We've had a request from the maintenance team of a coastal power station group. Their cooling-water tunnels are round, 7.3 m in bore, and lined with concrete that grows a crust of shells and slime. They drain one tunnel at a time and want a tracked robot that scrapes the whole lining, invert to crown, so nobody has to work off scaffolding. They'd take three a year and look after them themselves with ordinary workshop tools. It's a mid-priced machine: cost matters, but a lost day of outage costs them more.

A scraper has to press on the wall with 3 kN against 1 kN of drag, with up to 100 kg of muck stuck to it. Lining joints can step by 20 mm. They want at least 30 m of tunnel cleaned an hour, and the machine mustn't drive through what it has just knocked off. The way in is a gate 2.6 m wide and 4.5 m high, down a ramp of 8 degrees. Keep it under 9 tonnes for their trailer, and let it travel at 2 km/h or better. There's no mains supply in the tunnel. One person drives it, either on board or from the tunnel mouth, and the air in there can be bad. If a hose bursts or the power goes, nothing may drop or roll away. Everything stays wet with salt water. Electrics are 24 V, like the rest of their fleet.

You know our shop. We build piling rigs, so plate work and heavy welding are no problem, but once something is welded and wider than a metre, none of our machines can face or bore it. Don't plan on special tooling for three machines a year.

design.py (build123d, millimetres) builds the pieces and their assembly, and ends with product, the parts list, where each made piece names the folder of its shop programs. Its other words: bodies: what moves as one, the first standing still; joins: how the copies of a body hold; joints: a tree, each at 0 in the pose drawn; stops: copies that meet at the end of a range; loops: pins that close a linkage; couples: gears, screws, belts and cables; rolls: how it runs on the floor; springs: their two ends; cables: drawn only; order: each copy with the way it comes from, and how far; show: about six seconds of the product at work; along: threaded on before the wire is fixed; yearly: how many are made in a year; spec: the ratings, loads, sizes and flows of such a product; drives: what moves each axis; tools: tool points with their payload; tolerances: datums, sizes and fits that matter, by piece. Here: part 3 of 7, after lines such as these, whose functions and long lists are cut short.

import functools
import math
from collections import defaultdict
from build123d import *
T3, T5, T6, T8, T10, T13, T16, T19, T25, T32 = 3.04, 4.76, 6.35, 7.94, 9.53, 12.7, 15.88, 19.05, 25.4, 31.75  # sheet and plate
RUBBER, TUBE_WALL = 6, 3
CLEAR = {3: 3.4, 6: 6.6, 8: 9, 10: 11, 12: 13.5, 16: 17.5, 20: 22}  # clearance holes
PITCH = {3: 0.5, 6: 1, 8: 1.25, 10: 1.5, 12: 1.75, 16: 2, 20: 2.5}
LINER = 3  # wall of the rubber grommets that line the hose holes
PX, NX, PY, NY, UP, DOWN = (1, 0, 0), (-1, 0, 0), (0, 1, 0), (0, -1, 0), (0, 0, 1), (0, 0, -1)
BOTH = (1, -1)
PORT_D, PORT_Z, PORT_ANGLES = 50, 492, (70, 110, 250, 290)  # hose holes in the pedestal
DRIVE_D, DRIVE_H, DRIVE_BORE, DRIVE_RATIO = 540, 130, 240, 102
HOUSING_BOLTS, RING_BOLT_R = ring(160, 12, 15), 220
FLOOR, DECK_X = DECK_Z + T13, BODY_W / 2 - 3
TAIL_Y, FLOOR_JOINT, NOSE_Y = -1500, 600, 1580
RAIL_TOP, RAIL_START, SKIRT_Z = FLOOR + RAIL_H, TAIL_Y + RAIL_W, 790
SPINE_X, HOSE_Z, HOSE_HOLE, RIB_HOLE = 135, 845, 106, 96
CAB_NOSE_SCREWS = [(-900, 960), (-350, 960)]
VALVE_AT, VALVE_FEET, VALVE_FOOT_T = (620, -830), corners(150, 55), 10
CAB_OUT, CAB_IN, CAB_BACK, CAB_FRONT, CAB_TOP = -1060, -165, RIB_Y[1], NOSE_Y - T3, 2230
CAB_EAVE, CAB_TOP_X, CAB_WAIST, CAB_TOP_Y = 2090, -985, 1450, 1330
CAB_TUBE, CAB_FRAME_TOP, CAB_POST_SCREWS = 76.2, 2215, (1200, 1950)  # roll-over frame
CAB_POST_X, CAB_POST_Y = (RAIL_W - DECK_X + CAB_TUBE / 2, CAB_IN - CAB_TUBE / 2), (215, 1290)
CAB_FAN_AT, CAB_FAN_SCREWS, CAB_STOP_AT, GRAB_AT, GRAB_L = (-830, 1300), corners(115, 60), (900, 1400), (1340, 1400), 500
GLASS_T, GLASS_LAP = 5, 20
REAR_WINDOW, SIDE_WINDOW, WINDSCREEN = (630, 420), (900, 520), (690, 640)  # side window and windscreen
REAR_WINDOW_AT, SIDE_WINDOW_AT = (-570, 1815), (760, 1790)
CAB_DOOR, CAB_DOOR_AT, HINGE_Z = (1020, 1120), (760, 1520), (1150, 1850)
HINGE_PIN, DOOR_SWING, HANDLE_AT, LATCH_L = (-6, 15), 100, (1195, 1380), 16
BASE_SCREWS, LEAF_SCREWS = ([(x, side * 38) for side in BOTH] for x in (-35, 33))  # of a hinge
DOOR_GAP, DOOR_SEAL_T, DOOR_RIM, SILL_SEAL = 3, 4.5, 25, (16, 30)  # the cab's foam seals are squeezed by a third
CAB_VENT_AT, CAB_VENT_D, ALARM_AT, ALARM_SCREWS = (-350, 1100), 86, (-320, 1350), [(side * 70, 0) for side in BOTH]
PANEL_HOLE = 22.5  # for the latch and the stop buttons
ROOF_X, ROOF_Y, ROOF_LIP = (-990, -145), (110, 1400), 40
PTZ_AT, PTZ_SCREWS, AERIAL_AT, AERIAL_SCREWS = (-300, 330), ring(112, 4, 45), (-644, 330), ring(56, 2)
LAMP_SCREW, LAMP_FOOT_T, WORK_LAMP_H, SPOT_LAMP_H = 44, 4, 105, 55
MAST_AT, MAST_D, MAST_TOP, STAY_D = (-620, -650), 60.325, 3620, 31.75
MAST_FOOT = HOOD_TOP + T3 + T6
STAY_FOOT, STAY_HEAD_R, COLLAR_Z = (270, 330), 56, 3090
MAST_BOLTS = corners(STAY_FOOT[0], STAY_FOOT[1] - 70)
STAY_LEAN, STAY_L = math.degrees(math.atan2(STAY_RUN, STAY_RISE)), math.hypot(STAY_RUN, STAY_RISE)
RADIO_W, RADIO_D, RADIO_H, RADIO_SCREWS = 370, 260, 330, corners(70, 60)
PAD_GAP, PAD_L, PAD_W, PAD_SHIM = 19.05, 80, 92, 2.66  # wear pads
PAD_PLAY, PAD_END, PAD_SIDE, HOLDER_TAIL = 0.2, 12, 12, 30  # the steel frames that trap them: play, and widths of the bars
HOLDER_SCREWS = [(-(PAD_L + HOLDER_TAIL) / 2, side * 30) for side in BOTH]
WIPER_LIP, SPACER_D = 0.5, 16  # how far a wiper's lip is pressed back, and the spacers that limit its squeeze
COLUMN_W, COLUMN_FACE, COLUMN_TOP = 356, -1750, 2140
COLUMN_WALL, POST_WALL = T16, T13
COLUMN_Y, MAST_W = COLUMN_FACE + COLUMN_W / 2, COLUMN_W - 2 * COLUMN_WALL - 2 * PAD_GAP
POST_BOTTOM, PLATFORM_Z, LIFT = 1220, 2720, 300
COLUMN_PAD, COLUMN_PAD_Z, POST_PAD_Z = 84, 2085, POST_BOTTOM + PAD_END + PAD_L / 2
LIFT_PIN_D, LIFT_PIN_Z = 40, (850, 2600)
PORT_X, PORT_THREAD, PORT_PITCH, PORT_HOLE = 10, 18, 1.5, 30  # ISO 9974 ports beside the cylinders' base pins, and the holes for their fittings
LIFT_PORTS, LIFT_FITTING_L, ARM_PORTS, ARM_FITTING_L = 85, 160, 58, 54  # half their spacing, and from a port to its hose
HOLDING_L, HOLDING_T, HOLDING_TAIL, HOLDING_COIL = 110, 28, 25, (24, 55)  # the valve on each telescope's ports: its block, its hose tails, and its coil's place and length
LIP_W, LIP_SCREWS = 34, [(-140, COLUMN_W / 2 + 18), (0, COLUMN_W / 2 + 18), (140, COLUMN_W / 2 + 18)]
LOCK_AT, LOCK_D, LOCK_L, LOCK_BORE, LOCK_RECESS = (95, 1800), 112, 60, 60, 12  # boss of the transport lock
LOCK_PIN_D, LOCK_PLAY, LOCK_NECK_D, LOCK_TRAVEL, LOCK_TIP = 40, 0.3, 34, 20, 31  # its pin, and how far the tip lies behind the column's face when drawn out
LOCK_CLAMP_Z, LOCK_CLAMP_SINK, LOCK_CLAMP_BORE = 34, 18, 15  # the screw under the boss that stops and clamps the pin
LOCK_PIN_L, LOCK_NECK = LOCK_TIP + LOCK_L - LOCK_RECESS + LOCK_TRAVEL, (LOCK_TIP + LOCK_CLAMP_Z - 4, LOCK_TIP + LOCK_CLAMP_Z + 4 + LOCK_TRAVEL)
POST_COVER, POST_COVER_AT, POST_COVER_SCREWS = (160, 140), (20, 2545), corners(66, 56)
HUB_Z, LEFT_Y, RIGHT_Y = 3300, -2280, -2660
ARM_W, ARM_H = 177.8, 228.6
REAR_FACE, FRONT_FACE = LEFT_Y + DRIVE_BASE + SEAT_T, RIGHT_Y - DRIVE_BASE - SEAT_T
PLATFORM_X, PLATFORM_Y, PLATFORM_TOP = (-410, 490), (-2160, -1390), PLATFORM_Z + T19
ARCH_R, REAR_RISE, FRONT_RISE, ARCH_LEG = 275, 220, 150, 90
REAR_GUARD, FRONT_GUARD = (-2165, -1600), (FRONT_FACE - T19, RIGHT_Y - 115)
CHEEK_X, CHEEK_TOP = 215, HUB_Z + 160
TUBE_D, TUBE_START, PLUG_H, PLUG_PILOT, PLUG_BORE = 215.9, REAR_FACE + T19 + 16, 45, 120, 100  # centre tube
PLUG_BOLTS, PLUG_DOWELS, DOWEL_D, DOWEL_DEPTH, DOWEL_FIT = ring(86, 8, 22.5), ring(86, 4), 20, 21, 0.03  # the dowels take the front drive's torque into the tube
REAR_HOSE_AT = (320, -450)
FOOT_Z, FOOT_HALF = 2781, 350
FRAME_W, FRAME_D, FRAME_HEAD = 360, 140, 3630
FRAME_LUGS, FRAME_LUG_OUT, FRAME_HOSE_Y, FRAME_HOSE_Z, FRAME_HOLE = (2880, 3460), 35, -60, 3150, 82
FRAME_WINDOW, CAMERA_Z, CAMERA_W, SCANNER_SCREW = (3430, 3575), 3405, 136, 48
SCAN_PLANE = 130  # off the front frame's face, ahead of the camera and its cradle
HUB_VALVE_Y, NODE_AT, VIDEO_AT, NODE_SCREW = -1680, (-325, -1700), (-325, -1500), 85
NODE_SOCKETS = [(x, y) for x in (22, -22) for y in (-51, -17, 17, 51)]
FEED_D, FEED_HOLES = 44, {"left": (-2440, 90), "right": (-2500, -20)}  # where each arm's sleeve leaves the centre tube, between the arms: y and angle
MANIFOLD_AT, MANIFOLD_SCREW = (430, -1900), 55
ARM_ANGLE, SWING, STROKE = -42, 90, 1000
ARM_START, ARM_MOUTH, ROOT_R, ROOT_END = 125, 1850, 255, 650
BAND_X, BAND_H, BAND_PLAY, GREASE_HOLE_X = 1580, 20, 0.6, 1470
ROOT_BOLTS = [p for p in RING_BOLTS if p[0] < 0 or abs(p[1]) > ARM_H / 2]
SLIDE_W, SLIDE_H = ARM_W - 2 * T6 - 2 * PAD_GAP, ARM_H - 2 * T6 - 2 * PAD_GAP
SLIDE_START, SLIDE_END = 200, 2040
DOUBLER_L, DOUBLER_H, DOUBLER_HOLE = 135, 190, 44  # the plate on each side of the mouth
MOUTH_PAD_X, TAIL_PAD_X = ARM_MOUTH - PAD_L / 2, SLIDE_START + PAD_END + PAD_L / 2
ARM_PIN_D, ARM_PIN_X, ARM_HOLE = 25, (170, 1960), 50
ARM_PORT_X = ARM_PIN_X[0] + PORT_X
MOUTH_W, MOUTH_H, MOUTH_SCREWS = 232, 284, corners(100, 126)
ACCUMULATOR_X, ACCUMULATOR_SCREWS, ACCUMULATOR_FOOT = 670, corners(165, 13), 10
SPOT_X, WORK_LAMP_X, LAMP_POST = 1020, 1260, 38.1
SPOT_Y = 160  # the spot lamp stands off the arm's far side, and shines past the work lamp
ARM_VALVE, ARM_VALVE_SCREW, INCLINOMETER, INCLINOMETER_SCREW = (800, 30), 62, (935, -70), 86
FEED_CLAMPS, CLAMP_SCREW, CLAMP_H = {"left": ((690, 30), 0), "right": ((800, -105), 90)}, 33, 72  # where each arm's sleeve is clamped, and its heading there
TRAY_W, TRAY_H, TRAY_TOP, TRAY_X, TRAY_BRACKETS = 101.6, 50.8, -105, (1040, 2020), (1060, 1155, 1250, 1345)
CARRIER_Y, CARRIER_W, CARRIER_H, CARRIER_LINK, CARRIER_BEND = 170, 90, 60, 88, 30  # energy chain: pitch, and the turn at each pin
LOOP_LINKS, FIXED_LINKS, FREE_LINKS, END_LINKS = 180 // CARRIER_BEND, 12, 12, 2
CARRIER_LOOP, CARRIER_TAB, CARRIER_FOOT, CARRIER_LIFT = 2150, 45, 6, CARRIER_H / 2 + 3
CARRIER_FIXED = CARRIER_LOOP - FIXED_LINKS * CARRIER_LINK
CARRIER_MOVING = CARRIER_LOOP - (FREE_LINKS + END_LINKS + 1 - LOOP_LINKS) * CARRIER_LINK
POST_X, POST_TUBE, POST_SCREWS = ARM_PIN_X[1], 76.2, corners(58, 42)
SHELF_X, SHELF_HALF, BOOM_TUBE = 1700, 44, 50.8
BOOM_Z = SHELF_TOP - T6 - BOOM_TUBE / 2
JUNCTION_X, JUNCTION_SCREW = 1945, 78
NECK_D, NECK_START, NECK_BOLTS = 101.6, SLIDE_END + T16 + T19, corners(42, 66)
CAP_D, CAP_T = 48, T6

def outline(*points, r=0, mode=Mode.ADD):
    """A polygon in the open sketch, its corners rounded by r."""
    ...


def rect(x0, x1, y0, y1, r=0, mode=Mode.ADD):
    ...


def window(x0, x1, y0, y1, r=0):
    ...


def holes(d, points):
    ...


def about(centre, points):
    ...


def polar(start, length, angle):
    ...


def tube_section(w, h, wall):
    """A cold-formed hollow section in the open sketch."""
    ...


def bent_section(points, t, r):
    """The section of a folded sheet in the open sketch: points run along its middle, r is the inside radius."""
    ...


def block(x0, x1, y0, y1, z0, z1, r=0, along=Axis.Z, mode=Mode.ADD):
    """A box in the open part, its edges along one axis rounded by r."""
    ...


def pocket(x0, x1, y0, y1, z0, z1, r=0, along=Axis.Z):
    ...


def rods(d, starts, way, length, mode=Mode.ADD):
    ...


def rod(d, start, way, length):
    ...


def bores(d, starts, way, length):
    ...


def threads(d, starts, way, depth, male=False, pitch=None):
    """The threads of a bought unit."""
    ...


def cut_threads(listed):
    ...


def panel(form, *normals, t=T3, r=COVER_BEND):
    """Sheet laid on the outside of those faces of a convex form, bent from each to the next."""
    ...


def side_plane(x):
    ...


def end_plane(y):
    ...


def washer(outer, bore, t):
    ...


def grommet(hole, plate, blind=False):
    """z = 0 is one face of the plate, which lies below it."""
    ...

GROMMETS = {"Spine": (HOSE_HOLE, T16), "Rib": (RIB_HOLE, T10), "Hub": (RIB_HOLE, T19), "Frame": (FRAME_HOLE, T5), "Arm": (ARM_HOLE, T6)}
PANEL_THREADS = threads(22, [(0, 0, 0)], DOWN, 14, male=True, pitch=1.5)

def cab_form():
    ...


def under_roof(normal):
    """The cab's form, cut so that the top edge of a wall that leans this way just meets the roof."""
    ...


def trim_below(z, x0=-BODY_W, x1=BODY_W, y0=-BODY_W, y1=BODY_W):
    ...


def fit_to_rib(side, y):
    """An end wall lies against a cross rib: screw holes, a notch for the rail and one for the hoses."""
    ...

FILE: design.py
def make_cab_vent():
    """The only way out for the fan's air: its flap lifts at 60 Pa. z = 0 is the wall's outside."""
    with BuildPart() as part:
        add(grommet(CAB_VENT_D, T3, blind=True))
        rod(CAB_VENT_D - 2 * LINER, (0, 0, LINER), UP, 2)
    return part.part


def make_cable_seal():
    """Closes the spine's hole round the console's lead."""
    with BuildPart() as part:
        add(grommet(*GROMMETS["Spine"], blind=True))
        rod(18, (0, 0, LINER), UP, 5)
        bores(10, [(0, 0, 0)], UP, LINER + 5)
    return part.part


def make_sill_seal():
    """Fills the slot between the cab's inner wall and the spine, from the rib to the nose plate."""
    with BuildPart() as part:
        block(-SILL_SEAL[0] / 2, SILL_SEAL[0] / 2, CAB_BACK, NOSE_Y, 0, SILL_SEAL[1])
    return part.part


def make_door_seal():
    """Stuck on the wall round the door's opening."""
    with BuildPart() as part:
        with BuildSketch():
            RectangleRounded(CAB_DOOR[0] - 16, CAB_DOOR[1] - 16, 55)
            RectangleRounded(CAB_DOOR[0] - 2 * DOOR_RIM + 4, CAB_DOOR[1] - 2 * DOOR_RIM + 4, 40, mode=Mode.SUBTRACT)
        extrude(amount=DOOR_SEAL_T)
    return part.part


def make_gas_alarm():
    """z = 0 is the wall's inside."""
    with BuildPart() as part:
        block(-80, 80, -16, 16, 0, LAMP_FOOT_T, 8)
        block(-55, 55, -45, 45, 0, 45, 8)
        rod(30, (25, 0, 45), UP, 10)  # flashing lamp and horn
        bores(CLEAR[6], ALARM_SCREWS, UP, LAMP_FOOT_T)
    return part.part


def make_grab_handle():
    """Along x; z = 0 is the wall."""
    half = GRAB_L / 2
    with BuildPart() as part:
        with BuildLine(Plane.XZ) as path:
            FilletPolyline((-half, 0), (-half, 75), (half, 75), (half, 0), radius=35)
        with BuildSketch(), Locations((-half, 0)):
            Circle(12.5)
        sweep(path=path.line)
    return part.part


def make_cab_rear_wall():
    with BuildPart() as part:
        panel(cab_form(), NY)
        fit_to_rib(-1, CAB_BACK)
        with BuildSketch(end_plane(CAB_BACK)), Locations(REAR_WINDOW_AT):
            RectangleRounded(*REAR_WINDOW, 30)
        extrude(amount=10, both=True, mode=Mode.SUBTRACT)
        bores(CAB_VENT_D, [(CAB_VENT_AT[0], CAB_BACK, CAB_VENT_AT[1])], NY, T3)
    return part.part


def make_cab_inner_wall():
    with BuildPart() as part:
        panel(cab_form(), PX)
        trim_below(RAIL_TOP)
        with BuildSketch(side_plane(CAB_IN)), Locations(SIDE_WINDOW_AT):
            RectangleRounded(*SIDE_WINDOW, 30)
        extrude(amount=10, both=True, mode=Mode.SUBTRACT)
        bores(CLEAR[8], [(CAB_IN, y, z) for y in CAB_POST_Y for z in CAB_POST_SCREWS], PX, T3)
        bores(PANEL_HOLE, [(CAB_IN, *CAB_STOP_AT)], PX, T3)
    return part.part


def hinge_holes(screws):
    return [p for z in HINGE_Z for p in about((CAB_DOOR_AT[0] - CAB_DOOR[0] / 2, z), screws)]


def make_cab_outer_wall():
    with BuildPart() as part:
        lean = (-0.88, 0, 0.47)
        panel(under_roof(lean), NX, lean)
        trim_below(RAIL_TOP)
        with BuildSketch(side_plane(CAB_OUT)), Locations(CAB_DOOR_AT):
            RectangleRounded(CAB_DOOR[0] - 2 * DOOR_RIM, CAB_DOOR[1] - 2 * DOOR_RIM, 40)
        extrude(amount=10, both=True, mode=Mode.SUBTRACT)
        bores(CLEAR[6], [(CAB_OUT, *p) for p in hinge_holes(BASE_SCREWS)], NX, T3)
    return part.part


def windscreen_plane():
    middle = ((CAB_TOP_X + CAB_IN) / 2 - 20, (CAB_FRONT + CAB_TOP_Y) / 2, (CAB_WAIST + CAB_TOP) / 2)
    return Plane(middle, x_dir=PX, z_dir=(0, CAB_TOP - CAB_WAIST, CAB_FRONT - CAB_TOP_Y))


def make_cab_front():
    with BuildPart() as part:
        lean = (0, 0.95, 0.3)
        panel(under_roof(lean), PY, lean)
        trim_below(RAIL_TOP + 1)
        bores(CLEAR[8], [(x, CAB_FRONT, z) for x, z in CAB_NOSE_SCREWS], PY, T3)
        bores(CLEAR[6], [(x, CAB_FRONT, z) for x, z in about(CAB_FAN_AT, CAB_FAN_SCREWS) + about(ALARM_AT, ALARM_SCREWS)], PY, T3)
        bores(110, [(CAB_FAN_AT[0], CAB_FRONT, CAB_FAN_AT[1])], PY, T3)
        with BuildSketch(windscreen_plane()):
            RectangleRounded(*WINDSCREEN, 30)
        extrude(amount=10, both=True, mode=Mode.SUBTRACT)
    return part.part


def make_cab_roof():
    middle = CAB_TOP + T5 / 2
    with BuildPart() as part:
        with BuildSketch(side_plane(ROOF_X[0])):
            bent_section([(ROOF_Y[0], middle - ROOF_LIP), (ROOF_Y[0], middle), (ROOF_Y[1], middle), (ROOF_Y[1], middle - ROOF_LIP)], T5, 6)
        extrude(amount=ROOF_X[1] - ROOF_X[0])
        bores(CLEAR[6], [(*p, CAB_TOP) for p in about(PTZ_AT, PTZ_SCREWS) + about(AERIAL_AT, AERIAL_SCREWS)], UP, T5)
        bores(20, [(*PTZ_AT, CAB_TOP), (*AERIAL_AT, CAB_TOP)], UP, T5)
    return part.part


def make_cab_door():
    with BuildPart() as part:
        with BuildSketch(Plane.YZ):
            with Locations(CAB_DOOR_AT):
                RectangleRounded(*CAB_DOOR, 50)
            with Locations(SIDE_WINDOW_AT):
                RectangleRounded(*SIDE_WINDOW, 30, mode=Mode.SUBTRACT)
            holes(PANEL_HOLE, [HANDLE_AT])
            holes(CLEAR[6], hinge_holes(LEAF_SCREWS))
        extrude(amount=-T3)
    return part.part


def pane(size):
    with BuildPart() as part:
        with BuildSketch():
            RectangleRounded(size[0] + 2 * GLASS_LAP, size[1] + 2 * GLASS_LAP, 30 + GLASS_LAP)
        extrude(amount=GLASS_T)
    return part.part


def make_rear_glass():
    return pane(REAR_WINDOW)


def make_side_glass():
    return pane(SIDE_WINDOW)


def make_windscreen():
    return pane(WINDSCREEN)


def make_hinge_base():
    """Bolt-on hinge along y; z = 0 is the wall, and x = 0 the door's edge."""
    x, z = HINGE_PIN
    with BuildPart() as part:
        block(-50, -1, -50, 50, 0, LAMP_FOOT_T, 2)
        rod(10, (x, -50, z), PY, 100)
        for side in BOTH:
            rod(18, (x, side * 25, z), (0, side, 0), 25)
            block(x - 8, x + 4, side * 25, side * 50, LAMP_FOOT_T, z)
        bores(CLEAR[6], BASE_SCREWS, UP, z)
    return part.part


def make_hinge_leaf():
    x, z = HINGE_PIN
    with BuildPart() as part:
        block(4, 39, -50, 50, DOOR_GAP + T3, DOOR_GAP + T3 + LAMP_FOOT_T, 2)
        rod(18, (x, -24.9, z), PY, 49.8)
        block(x, 12, -24.9, 24.9, DOOR_GAP + T3 + 3, z)
        bores(10.1, [(x, -25, z)], PY, 50)
        bores(CLEAR[6], LEAF_SCREWS, UP, z)
    return part.part


LATCH_THREADS = threads(6, [(0, 0, -LATCH_L)], UP, 10)


def make_latch_body():
    """Quarter-turn latch; z = 0 is the door's outside."""
    with BuildPart() as part:
        rod(32, (0, 0, 0), UP, 6)
        cut_threads(PANEL_THREADS)
        bores(14.1, [(0, 0, -LATCH_L)], UP, LATCH_L + 6)
    return part.part


def make_latch_handle():
    with BuildPart() as part:
        rod(14, (0, 0, 6.1), DOWN, 20.2)
        block(-4, 4, -4, 4, -LATCH_L, 0)  # square drive
        rod(26, (0, 0, 6.1), UP, 30)
        block(-110, 0, -10, 10, 24, 36, 8)
        cut_threads(LATCH_THREADS)
    return part.part


def make_latch_cam():
    """Its nose lies behind the wall, and its tail is the lever inside the cab."""
    with BuildPart() as part:
        block(-90, 75, -11, 11, -LATCH_L - 2, 1.9 - LATCH_L, 8)
        with BuildSketch(side_plane(53)):  # its ramps draw the door onto the seal
            outline((-11, 1 - LATCH_L), (11, 1 - LATCH_L), (2, -2 * T3 - DOOR_GAP), (-2, -2 * T3 - DOOR_GAP))
        extrude(amount=14)
        pocket(-4.05, 4.05, -4.05, 4.05, -LATCH_L, 0)
        bores(CLEAR[6], [(0, 0, 0)], DOWN, 2 * LATCH_L)
    return part.part


# ================================================================ radio mast
def make_mast_base():
    x, y = STAY_FOOT
    with BuildPart() as part:
        with BuildSketch():
            RectangleRounded(2 * x + 70, 2 * y + 70, 30)
            for side in BOTH:
                window(40 - x, x - 40, side * 60, side * (y - 40), 30)
            holes(CLEAR[8], MAST_BOLTS)
            holes(30, [(0, 0)])
        extrude(amount=T6)
    return part.part


def make_mast_pole():
    with BuildPart() as part:
        with BuildSketch():
            Circle(MAST_D / 2)
            holes(MAST_D - 2 * TUBE_WALL, [(0, 0)])
        extrude(amount=MAST_TOP - T6 - MAST_FOOT)
    return part.part


def make_mast_collar():
    with BuildPart() as part:
        with BuildSketch():
            Circle(STAY_HEAD_R + 24)
            holes(MAST_D + 0.4, [(0, 0)])
        extrude(amount=T6)
    return part.part


def make_mast_stay():
    """Along z, both ends cut level for a lean toward -x."""
    with BuildPart() as part:
        with BuildSketch(Plane.XY.offset(-20)):
            Circle(STAY_D / 2)
            holes(STAY_D - 2 * TUBE_WALL, [(0, 0)])
        extrude(amount=STAY_L + 40)
        level = Plane.XY.rotated((0, STAY_LEAN, 0))
        split(bisect_by=level, keep=Keep.TOP)
        split(bisect_by=Plane((0, 0, STAY_L), z_dir=level.z_dir), keep=Keep.BOTTOM)
    return part.part


def make_mast_head():
    with BuildPart() as part:
        with BuildSketch():
            RectangleRounded(180, 160, 20)
            holes(CLEAR[8], RADIO_SCREWS)
            holes(30, [(0, 0)])
        extrude(amount=T6)
    return part.part


RADIO_THREADS = threads(8, RADIO_SCREWS, UP, 14)


def make_radio_box():
    with BuildPart() as part:
        block(-RADIO_W / 2, RADIO_W / 2, -RADIO_D / 2, RADIO_D / 2, 0, RADIO_H, 20)
        cut_threads(RADIO_THREADS)
    return part.part


def make_radio_lid():
    with BuildPart() as part:
        block(-RADIO_W / 2 - 22, RADIO_W / 2 + 22, -RADIO_D / 2 - 22, RADIO_D / 2 + 22, RADIO_H, RADIO_H + 40, 30)
        chamfer(part.edges().group_by(Axis.Z)[-1], 10)
        block(-150, 150, 90, RADIO_D / 2, RADIO_H + 30, RADIO_H + 90, 10, Axis.Y)  # panel aerial
    return part.part


# ================================================================ pins, pads and cylinders
def blind_hole(d, depth, top=0.0, down=True):
    """In a turned piece's half section: a tapped hole, and its core drill's point."""
    way, core = (-1 if down else 1), (d - PITCH[d]) / 2
    drilled = depth + 3 * PITCH[d]
    outline((0, top), (d / 2, top), (d / 2, top + way * depth), (core, top + way * depth), (core, top + way * drilled),
            (0, top + way * (drilled + core / math.tan(math.radians(59)))), mode=Mode.SUBTRACT)


PIN_HEAD, PIN_PLAY, PIN_THREAD = 8, 0.05, 24


def headed_pin(d, grip):
    """z = 0 is under the head; a cap is bolted on the far end."""
    r, head, length = (d - PIN_PLAY) / 2, d / 2 + 5, grip + 0.3
    with BuildPart() as part:
        with BuildSketch(Plane.XZ):
            outline((0, PIN_HEAD), (head - 1, PIN_HEAD), (head, PIN_HEAD - 1), (head, 0), (r, 0), (r, 1 - length), (r - 1, -length), (0, -length))
            blind_hole(12, PIN_THREAD, -length, down=False)
        revolve(axis=Axis.Z)
    return part.part


def make_lift_base_pin():
    return headed_pin(LIFT_PIN_D, COLUMN_W)


def make_lift_rod_pin():
    return headed_pin(LIFT_PIN_D, MAST_W + 2 * T13)


def make_arm_base_pin():
    return headed_pin(ARM_PIN_D, ARM_H)


def make_arm_rod_pin():
    return headed_pin(ARM_PIN_D, SLIDE_H)


def make_pin_cap():
    return washer(CAP_D, CLEAR[12], CAP_T)


def pad_layer(t):
    with BuildPart() as part:
        with BuildSketch():
            RectangleRounded(PAD_L, PAD_W, 6)
        extrude(amount=t)
    return part.part

def make_wear_pad():
    """Nearly as wide as the sliding box's narrow flat, so that it bears close to the side walls."""
    return pad_layer(T16)


def make_pad_shim():
    """Its thickness is picked at the tightest place of the stroke, to leave 0.5 of play at each pad for the boxes' bow and the paint."""
    return pad_layer(PAD_SHIM)


def pad_frame(tail):
    """In the open sketch: its bars take the pad's friction, so the pad has no screws."""
    rect(-PAD_L / 2 - tail, PAD_L / 2 + PAD_END, -PAD_W / 2 - PAD_SIDE, PAD_W / 2 + PAD_SIDE, 6)
    RectangleRounded(PAD_L + 2 * PAD_PLAY, PAD_W + 2 * PAD_PLAY, 6, mode=Mode.SUBTRACT)


def make_pad_pocket():
    with BuildPart() as part:
        with BuildSketch():
            pad_frame(PAD_END)
        extrude(amount=T13)
    return part.part


def make_pad_holder():
    with BuildPart() as part:
        with BuildSketch():
            pad_frame(HOLDER_TAIL)
            holes(10, HOLDER_SCREWS)
        extrude(amount=T13)
    return part.part


def make_wiper_spacer():
    return washer(SPACER_D, CLEAR[8], T5)


# bore, rod, stroke, pin, length of the base's and the rod's cross tube, pin to pin when closed
LIFT_RAM = (80, 50, 2 * LIFT, LIFT_PIN_D, COLUMN_W - 2 * COLUMN_WALL - 1, MAST_W - 2 * POST_WALL - 1, LIFT_PIN_Z[1] - LIFT_PIN_Z[0] - LIFT)
ARM_RAM = (63, 40, STROKE, ARM_PIN_D, ARM_H - 2 * T6 - 1, SLIDE_H - 2 * T6 - 1, ARM_PIN_X[1] - ARM_PIN_X[0])
RAM_FLOOR, PISTON_L, GLAND_L = 70, 60, 70


def port_face(sizes):
    return sizes[0] / 2 + 20


def port_threads(sizes, half):
    return threads(PORT_THREAD, [(PORT_X, port_face(sizes), side * half) for side in BOTH], NY, 14, pitch=PORT_PITCH)


def ram_barrel(sizes, ports):
    """Along x from the base pin, which lies along z."""
    bore, _, stroke, pin, base, *_ = sizes
    with BuildPart() as part:
        rod(bore + 13, (12, 0, 0), PX, RAM_FLOOR + PISTON_L + stroke + GLAND_L - 12)
        rod(2 * pin, (0, 0, -base / 2), UP, base)
        block(-15, 34, 0, port_face(sizes), -ports - 16, ports + 16)  # port block
        bores(bore, [(RAM_FLOOR, 0, 0)], PX, PISTON_L + stroke + GLAND_L)
        bores(pin + 0.05, [(0, 0, -base / 2)], UP, base)
        cut_threads(port_threads(sizes, ports))
    return part.part


def ram_gland(bore, rod_d, stroke, pin, base, eye, closed):
    start = RAM_FLOOR + PISTON_L + stroke
    with BuildPart() as part:
        rod(bore, (start, 0, 0), PX, GLAND_L)
        rod(bore + 13, (start + GLAND_L, 0, 0), PX, 15)
        bores(rod_d + 0.1, [(start, 0, 0)], PX, GLAND_L + 15)
        bores(rod_d + 10, [(start + 40, 0, 0), (start + 68, 0, 0)], PX, 7)  # rod seal and wiper
        for side in BOTH:
            pocket(start + GLAND_L + 6, start + GLAND_L + 15, -5, 5, side * (bore / 2 - 2), side * bore)  # spanner slots
    return part.part


def ram_piston(bore, rod_d, stroke, pin, base, eye, closed):
    with BuildPart() as part:
        with BuildSketch():
            rect(RAM_FLOOR, RAM_FLOOR + PISTON_L, rod_d / 2 - 6, bore / 2 - 0.05)
            window(RAM_FLOOR + 14, RAM_FLOOR + 22, bore / 2 - 5, bore)  # seal
            window(RAM_FLOOR + 32, RAM_FLOOR + 50, bore / 2 - 2, bore)  # wear band
        revolve(axis=Axis.X)
    return part.part


def ram_rod(bore, rod_d, stroke, pin, base, eye, closed):
    with BuildPart() as part:
        rod(rod_d - 12, (RAM_FLOOR + 2, 0, 0), PX, PISTON_L)
        rod(rod_d, (RAM_FLOOR + PISTON_L, 0, 0), PX, closed - RAM_FLOOR - PISTON_L)
        rod(2 * pin, (closed, 0, -eye / 2), UP, eye)
        bores(pin + 0.05, [(closed, 0, -eye / 2)], UP, eye)
    return part.part


def make_lift_barrel():
    return ram_barrel(LIFT_RAM, LIFT_PORTS)


def make_lift_gland():
    return ram_gland(*LIFT_RAM)


def make_lift_piston():
    return ram_piston(*LIFT_RAM)


def make_lift_rod():
    return ram_rod(*LIFT_RAM)


def make_arm_barrel():
    return ram_barrel(ARM_RAM, ARM_PORTS)


def make_arm_gland():
    return ram_gland(*ARM_RAM)


def make_arm_piston():
    return ram_piston(*ARM_RAM)


def make_arm_rod():
    return ram_rod(*ARM_RAM)


FITTING_THREADS = threads(PORT_THREAD, [(0, 0, 0)], DOWN, 12, male=True, pitch=PORT_PITCH)


def port_fitting(hexagon_z, stem=24):
    """In the open part: a stem that is screwed in through the wall, so that its hexagon and its hose lie outside."""
    rod(stem, (0, 0, 0), UP, hexagon_z)
    with BuildSketch(Plane.XY.offset(hexagon_z)) as hexagon:
        RegularPolygon(12, 6, major_radius=False)
    extrude(hexagon.sketch, amount=12)
    cut_threads(FITTING_THREADS)


def make_lift_fitting():
    with BuildPart() as part:
        port_fitting(LIFT_FITTING_L - 26)
        rod(18, (0, 0, 0), UP, LIFT_FITTING_L)
    return part.part


def make_banjo_bolt():
    with BuildPart() as part:
        port_fitting(ARM_FITTING_L + HOLDING_T / 2, PORT_THREAD)
    return part.part


def make_holding_valve():
    """Its two sleeves reach through the arm's wall and are bolted on the cylinder's ports, at z = 0, with no hose between. A poppet that only its coil opens
    locks the piston's side, and a pilot-operated check the rod's."""
    ports, (coil_y, coil_l) = [(0, side * ARM_PORTS) for side in BOTH], HOLDING_COIL
    low, high = ARM_FITTING_L - HOLDING_T / 2, ARM_FITTING_L + HOLDING_T / 2
    with BuildPart() as part:
        block(-20, HOLDING_L, -ARM_PORTS - 20, ARM_PORTS + 20, low, high, 8)
        pocket(-40, 32, -32, 32, low, high, 10)  # round the stroke sensor's plug
        rods(25, ports, UP, low)
        rods(16, [(HOLDING_L, y, ARM_FITTING_L) for _, y in ports], PX, HOLDING_TAIL)
        rod(26, (HOLDING_L, coil_y, ARM_FITTING_L), PX, coil_l)
        rod(22, (HOLDING_L, -coil_y, ARM_FITTING_L), PX, 20)  # relief cartridge
        bores(PORT_THREAD + 0.4, ports, UP, high)
    return part.part


# ================================================================ column: its plates stand in x and z, with their outside at y = 0
def column_plate(width):
    rect(-width / 2, width / 2, FLOOR, COLUMN_TOP)
    holes(CLEAR[10], [(side * COLUMN_PAD + across, COLUMN_PAD_Z + along) for side in BOTH for along, across in HOLDER_SCREWS])


def make_column_front():
    with BuildPart() as part:
        with BuildSketch(Plane.XZ):
            column_plate(COLUMN_W)
            holes(LOCK_PIN_D, [LOCK_AT])
        extrude(amount=-COLUMN_WALL)
    return part.part


def make_column_back():
    with BuildPart() as part:
        with BuildSketch(Plane.XZ):
            column_plate(COLUMN_W)
            holes(HOSE_HOLE, [(0, HOSE_Z)])  # to the holding valve and the stroke sensor's plug
            holes(PORT_HOLE, [(side * LIFT_PORTS, LIFT_PIN_Z[0] + PORT_X) for side in BOTH])
        extrude(amount=-COLUMN_WALL)
    return part.part


def make_column_side():
    with BuildPart() as part:
        with BuildSketch(Plane.XZ):
            column_plate(COLUMN_W - 2 * COLUMN_WALL)
            holes(LIFT_PIN_D, [(0, LIFT_PIN_Z[0])])
        extrude(amount=-COLUMN_WALL)
    return part.part


def make_column_lip():
    with BuildPart() as part:
        with BuildSketch():
            rect(-COLUMN_W / 2, COLUMN_W / 2, COLUMN_W / 2, COLUMN_W / 2 + LIP_W)
            holes(8, LIP_SCREWS)
        extrude(amount=-T16)
    return part.part


def column_wiper_half(gap, t, screw_hole):
    with BuildPart() as part:
        with BuildSketch():
            rect(-COLUMN_W / 2, COLUMN_W / 2, 0.25, COLUMN_W / 2 + LIP_W)
            window(-MAST_W / 2 - gap, MAST_W / 2 + gap, -10, MAST_W / 2 + gap)
            holes(screw_hole, LIP_SCREWS)
        extrude(amount=t)
    return part.part


def make_column_wiper():
    return column_wiper_half(-WIPER_LIP, RUBBER, SPACER_D + 0.4)


def make_column_wiper_frame():
    return column_wiper_half(5, T6, CLEAR[8])


def make_lock_boss():
    r, bore, guide, floor = LOCK_D / 2, LOCK_BORE / 2, LOCK_PIN_D / 2, LOCK_L - LOCK_RECESS
    with BuildPart() as part:
        with BuildSketch(Plane.XZ):
            outline((guide, 0), (r, 0), (r, LOCK_L - 3), (r - 3, LOCK_L), (bore + 3, LOCK_L), (bore, LOCK_L - 3), (bore, floor), (guide, floor))
        revolve(axis=Axis.Z)
        bores(8, [(0, -r, LOCK_CLAMP_Z)], PY, r)
        with BuildSketch(Plane.XY.offset(LOCK_CLAMP_Z)):  # room for the screw's head, ending in the drill's point
            sink, half = LOCK_CLAMP_SINK - r, LOCK_CLAMP_BORE / 2
            outline((0, -r), (half, -r), (half, sink), (0, sink + half / math.tan(math.radians(59))))
        revolve(axis=Axis((0, 0, LOCK_CLAMP_Z), PY), mode=Mode.SUBTRACT)
    return part.part


KNOB_THREADS = threads(12, [(0, 0, 0)], DOWN, 18, male=True)


def make_lock_pin():
    """z = 0 is its tip. The stalled lift's whole 80 kN bends it across the pads' gap with 330 MPa, half of what it bears."""
    r, neck, (low, high) = (LOCK_PIN_D - LOCK_PLAY) / 2, LOCK_NECK_D / 2, LOCK_NECK
    with BuildPart() as part:
        with BuildSketch(Plane.XZ):
            outline((0, 0), (r - 2, 0), (r, 2), (r, low), (neck, low), (neck, high), (r, high), (r, LOCK_PIN_L - 1), (r - 1, LOCK_PIN_L), (0, LOCK_PIN_L))
            blind_hole(12, PIN_THREAD, LOCK_PIN_L)
        revolve(axis=Axis.Z)
    return part.part


def make_lock_knob():
    with BuildPart() as part:
        with BuildSketch(Plane.XZ):
            outline((0, 0), (10, 0), (10, 16), (18, 21), (18, 28), (14, 32), (0, 32))
        revolve(axis=Axis.Z)
        cut_threads(KNOB_THREADS)
    return part.part


def make_post_face():
    with BuildPart() as part:
        with BuildSketch(Plane.XZ):
            rect(-MAST_W / 2, MAST_W / 2, POST_BOTTOM, PLATFORM_Z)
            holes(LOCK_PIN_D + 2, [(LOCK_AT[0], LOCK_AT[1] + LIFT)])  # in line with the boss when the hub is down
            with Locations(POST_COVER_AT):
                RectangleRounded(POST_COVER[0] - 56, POST_COVER[1] - 56, 30, mode=Mode.SUBTRACT)
            holes(6, about(POST_COVER_AT, POST_COVER_SCREWS))
        extrude(amount=-POST_WALL)
    return part.part


def make_post_side():
    with BuildPart() as part:
        with BuildSketch(Plane.XZ):
            rect(POST_WALL - MAST_W / 2, MAST_W / 2 - POST_WALL, POST_BOTTOM, PLATFORM_Z)
            holes(LIFT_PIN_D, [(0, LIFT_PIN_Z[1])])
        extrude(amount=-POST_WALL)
    return part.part


def make_post_cover():
    """Over the hand hole through which the lift rod's eye is lined up with its pin."""
    with BuildPart() as part:
        with BuildSketch():
            RectangleRounded(*POST_COVER, 8)
            holes(CLEAR[6], POST_COVER_SCREWS)
        extrude(amount=T5)
    return part.part


def make_platform_gusset():
    back, front, low = COLUMN_Y + MAST_W / 2 - 12, PLATFORM_Y[0] + 15, LIFT_PIN_Z[1] - 90
    with BuildPart() as part:
        with BuildSketch(Plane.YZ):
            outline((back, low), (back, PLATFORM_Z), (front, PLATFORM_Z), (front, PLATFORM_Z - 50), (COLUMN_Y - MAST_W / 2, low))
            holes(LIFT_PIN_D, [(COLUMN_Y, LIFT_PIN_Z[1])])
        extrude(amount=T13 / 2, both=True)
    return part.part


# ================================================================ hub
def make_platform():
    with BuildPart() as part:
        with BuildSketch():
            rect(*PLATFORM_X, *PLATFORM_Y, 40)
            holes(10, about((0, HUB_VALVE_Y), VALVE_FEET))
            holes(6, [(x, y + side * NODE_SCREW) for x, y in (NODE_AT, VIDEO_AT) for side in BOTH])
            holes(CLEAR[12], about(MANIFOLD_AT, [(0, side * MANIFOLD_SCREW) for side in BOTH]))
            holes(70, [MANIFOLD_AT])
        extrude(amount=T19)
    return part.part


def hub_plate(rise, flare):
    """An arched plate about the hub's axis, with a window for hoses over the drive, and the drive's bolt holes."""
    with Locations((0, rise)):
        Circle(ARCH_R)
    outline((ARCH_R, rise), (-ARCH_R, rise), *[(-x, z) for x, z in flare], *flare[::-1])
    crescent = Face(Wire.make_circle(ARCH_R - 30)).moved(Pos(0, rise)).cut(Face(Wire.make_circle(DRIVE_D / 2 + 15))).face()
    add(crescent.fillet_2d(10, [v for v in crescent.vertices() if v.Y > rise / 2 and abs(v.X) > 100 and abs(math.hypot(v.X, v.Y) - DRIVE_D / 2 - 15) < 0.01]), mode=Mode.SUBTRACT)
    holes(CLEAR[16], HOUSING_BOLTS)


def make_hub_rear_plate():
    wide, bottom = -PLATFORM_X[0] - 15, PLATFORM_TOP - HUB_Z
    with BuildPart() as part:
        with BuildSketch(Plane.XZ):
            hub_plate(REAR_RISE, [(ARCH_R, -220), (wide, -370), (wide, bottom)])
            holes(TUBE_D + 0.4, [(0, 0)])
            holes(RIB_HOLE, [REAR_HOSE_AT])  # the swing motor's hoses
        extrude(amount=-T19)
    return part.part


def make_hub_front_plate():
    with BuildPart() as part:
        with BuildSketch(Plane.XZ):
            hub_plate(FRONT_RISE, [(ARCH_R, -250), (FOOT_HALF - 30, FOOT_Z - HUB_Z)])
            holes(PLUG_PILOT + 0.4, [(0, 0)])
            holes(CLEAR[16], PLUG_BOLTS)
            holes(DOWEL_D, PLUG_DOWELS)
        extrude(amount=T19)
    return part.part


def hub_guard(rise, span):
    with BuildPart() as part:
        with BuildSketch(end_plane(span[0])):
            with Locations((0, rise)):
                Circle(ARCH_R + T5)
                Circle(ARCH_R, mode=Mode.SUBTRACT)
            window(-2 * ARCH_R, 2 * ARCH_R, rise - 2 * ARCH_R, rise)
            for side in BOTH:
                rect(side * ARCH_R, side * (ARCH_R + T5), rise - ARCH_LEG, rise)
        extrude(amount=span[0] - span[1])
    return part.part


def make_rear_guard():
    return hub_guard(REAR_RISE, REAR_GUARD)


def make_front_guard():
    return hub_guard(FRONT_RISE, FRONT_GUARD)


def make_hub_cheek():
    front, back = REAR_FACE + T19, PLATFORM_Y[1] - 20
    with BuildPart() as part:
        with BuildSketch(Plane.YZ):
            outline((front, PLATFORM_TOP), (back, PLATFORM_TOP), (back, PLATFORM_TOP + 80), (front + 100, CHEEK_TOP), (front, CHEEK_TOP))
            window(front + 50, front + 300, PLATFORM_TOP + 60, PLATFORM_TOP + 260, 50)
        extrude(amount=T16 / 2, both=True)
    return part.part


def make_centre_tube():
    """Carries the front drive and the front frame through both slewing rings, and inside it their hoses and both arms' sleeves."""
    with BuildPart() as part:
        with BuildSketch():
            Circle(TUBE_D / 2)
            holes(TUBE_D - 2 * T13, [(0, 0)])
        extrude(amount=TUBE_START - FRONT_FACE - PLUG_H)
        for y, angle in FEED_HOLES.values():
            bores(PORT_D, [(0, 0, TUBE_START - y)], (*polar((0, 0), 1, angle), 0), TUBE_D)
    return part.part


def make_tube_trim():
    """Guards the hoses at the centre tube's open end, which lies at z = 0."""
    r, bore = TUBE_D / 2, TUBE_D / 2 - T13
    with BuildPart() as part:
        with BuildSketch(Plane.XZ):
            rect(bore - LINER, r + LINER, -10, LINER, 1)
            window(bore + 0.2, r - 0.2, -11, 0)
        revolve(axis=Axis.Z)
    return part.part


PLUG_THREAD = 28


def make_tube_plug():
    """z = 0 is the face that the front plate is bolted to."""
    r, spigot, pilot, bore = TUBE_D / 2, TUBE_D / 2 - T13 - 0.3, PLUG_PILOT / 2, PLUG_BORE / 2
    with BuildPart() as part:
        with BuildSketch(Plane.XZ):
            outline((bore, 9), (bore + 3, 12), (pilot - 1, 12), (pilot, 11), (pilot, 0), (r, 0), (r, -PLUG_H), (spigot, -PLUG_H), (spigot, -PLUG_H - 11),
                    (spigot - 1, -PLUG_H - 12), (bore + 3, -PLUG_H - 12), (bore, -PLUG_H - 9))
        revolve(axis=Axis.Z)
        bores(16, PLUG_BOLTS, DOWN, PLUG_THREAD)
        bores(16 - PITCH[16], PLUG_BOLTS, DOWN, PLUG_THREAD + 6)
        bores(DOWEL_D - DOWEL_FIT, PLUG_DOWELS, DOWN, DOWEL_DEPTH)
    return part.part


def make_hub_foot():
    with BuildPart() as part:
        with BuildSketch():
            rect(-FOOT_HALF, FOOT_HALF, FRONT_FACE - T19 - FRAME_D - 15, FRONT_FACE + 90, 40)
        extrude(amount=-T19)
    return part.part


def make_frame_lug():
    with BuildPart() as part:
        with BuildSketch(Plane.YZ):
            rect(-FRAME_LUG_OUT - 25, 0, -30, 30)
            holes(8, [(-FRAME_LUG_OUT, 0)])
        extrude(amount=T10 / 2, both=True)
    return part.part


def make_front_frame():
    """y = 0 is the front plate's face."""
    x, y = (FRAME_W - T5) / 2, T5 / 2 - FRAME_D
    with BuildPart() as part:
        with BuildSketch(Plane.XY.offset(FOOT_Z)):
            bent_section([(-x, 0), (-x, y), (x, y), (x, 0)], T5, 6)
        extrude(amount=FRAME_HEAD - T5 - FOOT_Z)
        pocket(-135, 135, -FRAME_D - 1, 10 - FRAME_D, *FRAME_WINDOW, 12, Axis.Y)
        bores(CLEAR[8], [(-FRAME_W, -FRAME_LUG_OUT, z) for z in FRAME_LUGS], PX, 2 * FRAME_W)
        bores(FRAME_HOLE, [(-FRAME_W, FRAME_HOSE_Y, FRAME_HOSE_Z)], PX, 2 * FRAME_W)
        bores(CLEAR[6], [(side * SCANNER_SCREW, -FRAME_D, HUB_Z) for side in BOTH], PY, T5)
        bores(20, [(0, -FRAME_D, HUB_Z)], PY, T5)
    return part.part


def make_frame_cap():
    with BuildPart() as part:
        with BuildSketch():
            rect(-FRAME_W / 2, FRAME_W / 2, -FRAME_D, 0, 10)
        extrude(amount=-T5)
    return part.part


CAMERA_SCREW = (-45, 55)


def make_camera_cradle():
    x = (CAMERA_W + T5) / 2
    with BuildPart() as part:
        with BuildSketch(Plane.XZ):
            bent_section([(-x, 100), (-x, T5 / 2), (x, T5 / 2), (x, 100)], T5, 6)
        extrude(amount=80)
        bores(CLEAR[6], [(-CAMERA_W, *CAMERA_SCREW)], PX, 2 * CAMERA_W)
    return part.part


CAMERA_THREADS = [t for side in BOTH for t in threads(6, [(side * CAMERA_W / 2, *CAMERA_SCREW)], (-side, 0, 0), 12)]


def make_hub_camera():
    with BuildPart() as part:
        block(8 - CAMERA_W / 2, CAMERA_W / 2 - 8, -85, -5, 14, 112, 10, Axis.Y)
        rod(30, (-CAMERA_W / 2, *CAMERA_SCREW), PX, CAMERA_W)
        rod(50, (10, -85, 66), NY, 12)
        rod(16, (-42, -85, 40), NY, 5)
        block(-25, 25, -70, -20, 112, 150, 8, Axis.Y)  # gas sensor
        cut_threads(CAMERA_THREADS)
    return part.part


def make_scanner():
    """Rotating laser that measures the bore round the hub's axis; z = 0 is the front frame's face."""
    with BuildPart() as part:
        block(-SCANNER_SCREW - 10, SCANNER_SCREW + 10, -14, 14, 0, LAMP_FOOT_T, 8)
        block(-26, 26, 0, CAMERA_Z - HUB_Z - 3, 0, 40, 6)
        rod(66, (0, 0, 0), UP, SCAN_PLANE - 12)
        rod(60, (0, 0, SCAN_PLANE - 12), UP, 24)  # window
        rod(66, (0, 0, SCAN_PLANE + 12), UP, 8)
        bores(CLEAR[6], [(side * SCANNER_SCREW, 0, 0) for side in BOTH], UP, LAMP_FOOT_T)
    return part.part


def socket_box():
    with BuildPart() as part:
        block(-40, 40, -NODE_SCREW - 12, NODE_SCREW + 12, 0, LAMP_FOOT_T, 8)
        block(-45, 45, -70, 70, 0, 45, 8)
        rods(14, level(NODE_SOCKETS, 45), UP, 14)
        bores(CLEAR[6], [(0, side * NODE_SCREW, 0) for side in BOTH], UP, LAMP_FOOT_T)
    return part.part


def make_hub_node():
    return socket_box()


def make_video_switch():
    return socket_box()


MANIFOLD_THREADS = threads(12, [(0, side * MANIFOLD_SCREW, 0) for side in BOTH], DOWN, 20)


def make_bulkhead_manifold():
    with BuildPart() as part:
        block(-50, 50, -75, 75, -150, 0, 10)
        cut_threads(MANIFOLD_THREADS)
    return part.part


# ================================================================ arms
def box_faces(w, h, x):
    """A plane at x on each face of a box section, looking outward."""
    return [Plane((x, j * w / 2, k * h / 2), x_dir=PX, z_dir=(0, j, k)) for j, k in ((0, 1), (0, -1), (1, 0), (-1, 0))]


def make_arm_root():
    """y = 0 lies on the arm box."""
    with BuildPart() as part:
        with BuildSketch(Plane.XZ):
            Circle(ROOT_R)
            half = [(*polar((0, 0), ROOT_R, 62),), (380, ARM_H / 2 - 15), (ROOT_END, ARM_H / 2 - 45)]
            outline(*half, *[(x, -z) for x, z in half[::-1]])
            holes(DRIVE_BORE - 4, [(0, 0)])
            holes(CLEAR[16], ROOT_BOLTS)
        extrude(amount=T16)
    return part.part


def make_arm_box():
    top = ARM_H / 2
    with BuildPart() as part:
        with BuildSketch(side_plane(ARM_START)):
            tube_section(ARM_W, ARM_H, T6)
        extrude(amount=ARM_MOUTH - ARM_START)
        for face in box_faces(ARM_W, ARM_H, MOUTH_PAD_X):
            bores(CLEAR[10], [face.from_local_coords(p) for p in HOLDER_SCREWS], -face.z_dir, T6)
        for face in box_faces(ARM_W, ARM_H, GREASE_HOLE_X):  # the slide is greased through these
            bores(ARM_HOLE, [face.origin], -face.z_dir, T6)
        bores(ARM_PIN_D, [(ARM_PIN_X[0], 0, top)], DOWN, ARM_H)
        bores(PORT_HOLE, [(ARM_PORT_X, ARM_W / 2, side * ARM_PORTS) for side in BOTH], NY, T6)
        bores(ARM_HOLE, [(ARM_PORT_X, ARM_W / 2, 0)], NY, T6)  # the stroke sensor's plug
    return part.part


def make_arm_tail_cap():
    with BuildPart() as part:
        with BuildSketch(Plane.YZ):
            RectangleRounded(ARM_W - T6, ARM_H - T6, 1.5 * T6)
            holes(10, [(0, 25 - ARM_H / 2)])  # drain
        extrude(amount=-T6)
    return part.part


def mouth_frame(t, w, h, r, screw_hole):
    with BuildPart() as part:
        with BuildSketch(Plane.YZ):
            RectangleRounded(MOUTH_W, MOUTH_H, 16)
            RectangleRounded(w, h, r, mode=Mode.SUBTRACT)
            holes(screw_hole, MOUTH_SCREWS)
        extrude(amount=t)
    return part.part


def make_arm_collar():
    return mouth_frame(T13, ARM_W - 2 * T6 + 1, ARM_H - 2 * T6 + 1, T6, 8)


def make_arm_band():
    with BuildPart() as part:
        with BuildSketch(Plane.YZ):
            RectangleRounded(ARM_W + 2 * BAND_H, ARM_H + 2 * BAND_H, 16)
            RectangleRounded(ARM_W + BAND_PLAY, ARM_H + BAND_PLAY, 2 * T6, mode=Mode.SUBTRACT)
        extrude(amount=T13)
    return part.part


def make_mouth_doubler():
    """Backs the wall behind a side pad; the holder's bolts stand in its round windows."""
    with BuildPart() as part:
        with BuildSketch():
            rect(PAD_L / 2 - DOUBLER_L, PAD_L / 2, -DOUBLER_H / 2, DOUBLER_H / 2)
            holes(DOUBLER_HOLE, HOLDER_SCREWS)
        extrude(amount=T6)
    return part.part


def make_arm_wiper():
    return mouth_frame(RUBBER, SLIDE_W - 2 * WIPER_LIP, SLIDE_H - 2 * WIPER_LIP, 2 * T6 - WIPER_LIP, SPACER_D + 0.4)


def make_arm_wiper_frame():
    return mouth_frame(T6, SLIDE_W + 10, SLIDE_H + 10, 12, CLEAR[8])


def make_lamp_post():
    """Lies across the arm's top, and carries the spot lamp at its end."""
    start = -SPOT_Y - 20
    with BuildPart() as part:
        with BuildSketch(end_plane(start)):
            tube_section(LAMP_POST, LAMP_POST, T5)
        extrude(amount=start - 60)
    return part.part


def unit_seat(length, width, screws):
    """Welded on the arm's top, so that no screw ends in the track of the pads."""
    with BuildPart() as part:
        with BuildSketch():
            RectangleRounded(length, width, 8)
            holes(6, screws)
        extrude(amount=T10)
    return part.part


def make_accumulator_seat():
    return unit_seat(360, 50, ACCUMULATOR_SCREWS)


def make_lamp_seat():
    return unit_seat(112, 32, [(side * LAMP_SCREW, 0) for side in BOTH])


def make_valve_plate():
    with BuildPart() as part:
        with BuildSketch(Plane.XZ):
            outline((745, 105), (660, 85), (660, -25), (745, -130), (840, -175), (1020, -175), (1020, 40), (870, 105), r=15)
            holes(6, [polar(at, side * CLAMP_SCREW, heading + 90) for at, heading in FEED_CLAMPS.values() for side in BOTH])
            holes(8, about(ARM_VALVE, [(0, side * ARM_VALVE_SCREW) for side in BOTH]))
            holes(6, about(INCLINOMETER, [(0, side * INCLINOMETER_SCREW) for side in BOTH]))
        extrude(amount=T10 / 2, both=True)
    return part.part


def make_arm_valve():
    with BuildPart() as part:
        block(-25, 25, -ARM_VALVE_SCREW - 12, ARM_VALVE_SCREW + 12, 0, 7, 6)
        block(-42, 42, -46, 46, 0, 75, 4)
        rods(32, [(side * 20, 0, 75) for side in BOTH], UP, 40)
        bores(CLEAR[8], [(0, side * ARM_VALVE_SCREW, 0) for side in BOTH], UP, 7)
    return part.part


def make_hose_clamp():
    """Both halves and their plates, round a sleeve that runs along x."""
    with BuildPart() as part:
        block(-15, 15, -43, 43, 0, CLAMP_H, 4)
        bores(FEED_D, [(-15, 0, CLAMP_H / 2)], PX, 30)
        bores(CLEAR[6], [(0, side * CLAMP_SCREW, 0) for side in BOTH], UP, CLAMP_H)
    return part.part


def make_inclinometer():
    with BuildPart() as part:
        block(-16, 16, -INCLINOMETER_SCREW - 10, INCLINOMETER_SCREW + 10, 0, LAMP_FOOT_T, 8)
        rod(150, (0, 0, 0), UP, 60)
        chamfer(part.edges().sort_by(Axis.Z)[-1], 10)
        bores(CLEAR[6], [(0, side * INCLINOMETER_SCREW, 0) for side in BOTH], UP, LAMP_FOOT_T)
    return part.part


def make_accumulator():
    with BuildPart() as part:
        block(-180, 180, -25, 25, 0, ACCUMULATOR_FOOT, 8)
        rod(104, (-130, 0, 75), PX, 260)
        for side in BOTH:
            block(side * 115, side * 135, -58, 58, 0, 140, 20, Axis.X)
        bores(CLEAR[6], ACCUMULATOR_SCREWS, UP, ACCUMULATOR_FOOT)
    return part.part


def make_tray_bracket():
    wall, tray, under = ARM_W / 2, CARRIER_Y - TRAY_W / 2, TRAY_TOP - TRAY_H
    with BuildPart() as part:
        with BuildSketch(Plane.YZ):
            outline((20, -ARM_H / 2), (wall, -ARM_H / 2), (wall, -40), (wall + 16, -40), (tray, TRAY_TOP), (tray, under), (CARRIER_Y + 30, under),
                    (CARRIER_Y + 30, under - 20), (wall, under - 30), (20, -ARM_H / 2 - 20))
        extrude(amount=T10 / 2, both=True)
    return part.part


CARRIER_SCREWS = [(-CARRIER_TAB / 2, side * 25) for side in BOTH]


def make_carrier_tray():
    with BuildPart() as part:
        with BuildSketch(side_plane(TRAY_X[0])):
            tube_section(TRAY_W, TRAY_H, T6)
        extrude(amount=TRAY_X[1] - TRAY_X[0])
        bores(6, [(*p, TRAY_H / 2) for p in about((CARRIER_FIXED, 0), CARRIER_SCREWS)], DOWN, T6)
    return part.part


def carrier_links(count):
    """Links of the energy chain in the open part, along x from the first pin. Each is wide at its eye and narrow at its pin."""
    r, outer, inner = CARRIER_H / 2, CARRIER_W / 2 - 2, CARRIER_W / 2 - 6.3
    starts = [k * CARRIER_LINK for k in range(count)]
    for side in BOTH:
        for y, eye, x0, x1 in ((outer, 0, 0, CARRIER_LINK - r - 1), (inner, CARRIER_LINK, r + 1, CARRIER_LINK)):
            with BuildSketch(end_plane(side * y)) as plates:
                with Locations(*[(x + eye, 0) for x in starts]):
                    Circle(r)
                with Locations(*[(x, 0) for x in starts]):
                    rect(x0, x1, -r, r)
                holes(16.4, [(0, 0)])
            extrude(plates.sketch, amount=2, both=True)
        rods(16, [(x + CARRIER_LINK, side * inner, 0) for x in starts], (0, side, 0), 6.3)
        with Locations(*[(x, 0, 0) for x in starts]):
            block(r + 1, CARRIER_LINK - r - 1, side * inner, side * outer, -r, r)
            block(r + 3, CARRIER_LINK - r - 3, -inner, inner, side * (r - 5), side * r)  # cross bar


def make_carrier_link():
    with BuildPart() as part:
        carrier_links(1)
    return part.part


def make_carrier_run():
    """The links that always lie on the tray, with their end bracket."""
    with BuildPart() as part:
        carrier_links(FIXED_LINKS)
        block(-CARRIER_TAB, 20, -CARRIER_W / 2, CARRIER_W / 2, -CARRIER_LIFT, CARRIER_FOOT - CARRIER_LIFT)
        bores(CLEAR[6], [(x, y, -CARRIER_LIFT) for x, y in CARRIER_SCREWS], UP, CARRIER_FOOT)
    return part.part


def make_carrier_end():
    """The links that always lie on the shelf, upside down, with their end bracket."""
    end = END_LINKS * CARRIER_LINK
    with BuildPart() as part:
        carrier_links(END_LINKS)
        block(end - 20, end + CARRIER_TAB, -CARRIER_W / 2, CARRIER_W / 2, CARRIER_LIFT - CARRIER_FOOT, CARRIER_LIFT)
        bores(CLEAR[6], [(end - x, y, CARRIER_LIFT) for x, y in CARRIER_SCREWS], DOWN, CARRIER_FOOT)
    return part.part


def make_slide_box():
    top = SLIDE_H / 2
    with BuildPart() as part:
        with BuildSketch(side_plane(SLIDE_START)):
            tube_section(SLIDE_W, SLIDE_H, T6)
        extrude(amount=SLIDE_END - SLIDE_START)
        bores(ARM_PIN_D, [(ARM_PIN_X[1], 0, top)], DOWN, SLIDE_H)
        bores(6, [(*p, top) for p in about((POST_X, 0), POST_SCREWS)], DOWN, T6)
    return part.part


def neck_flange(t, screw_hole):
    with BuildPart() as part:
        with BuildSketch(Plane.YZ):
            RectangleRounded(SLIDE_W, SLIDE_H, 2 * T6)
            holes(screw_hole, NECK_BOLTS)
            holes(50, [(0, 0)])
        extrude(amount=t)
    return part.part


def make_slide_end():
    return neck_flange(T16, 12)


def make_neck_flange():
    return neck_flange(T19, CLEAR[12])


def make_post_foot():
    with BuildPart() as part:
        with BuildSketch():
            RectangleRounded(146, 108, 10)
            holes(CLEAR[6], POST_SCREWS)
            holes(ARM_PIN_D + 13, [(0, 0)])  # round the rod pin's head
        extrude(amount=T6)
    return part.part


def make_carrier_post():
    with BuildPart() as part:
        with BuildSketch():
            tube_section(POST_TUBE, BOOM_TUBE, T5)
        extrude(amount=BOOM_Z - BOOM_TUBE / 2 - SLIDE_H / 2 - T6)
    return part.part


def make_carrier_boom():
    """Reaches back from the post, over the mouth of the outer box, to the energy chain's shelf."""
    start = SHELF_X - SHELF_HALF
    with BuildPart() as part:
        with BuildSketch(side_plane(start)):
            tube_section(BOOM_TUBE, BOOM_TUBE, T6)
        extrude(amount=SLIDE_END - start)
        bores(6, [(JUNCTION_X + side * JUNCTION_SCREW, -BOOM_TUBE / 2, 0) for side in BOTH], PY, T6)
    return part.part


def make_carrier_shelf():
    x0, x1, y0, y1 = SHELF_X - SHELF_HALF, SHELF_X + SHELF_HALF, CARRIER_Y - CARRIER_W / 2, CARRIER_Y + CARRIER_W / 2
    start, end = CARRIER_MOVING - CARRIER_TAB - 5, CARRIER_MOVING + END_LINKS * CARRIER_LINK - 40
    with BuildPart() as part:
        with BuildSketch():
            outline((x0, -30), (x1, -30), (x1, 48), (end, y0 - 5), (end, y1), (start, y1), (start, y0), (end - 140, y0), r=6)
            holes(6, about((CARRIER_MOVING, CARRIER_Y), CARRIER_SCREWS))
        extrude(amount=T6 / 2, both=True)
    return part.part
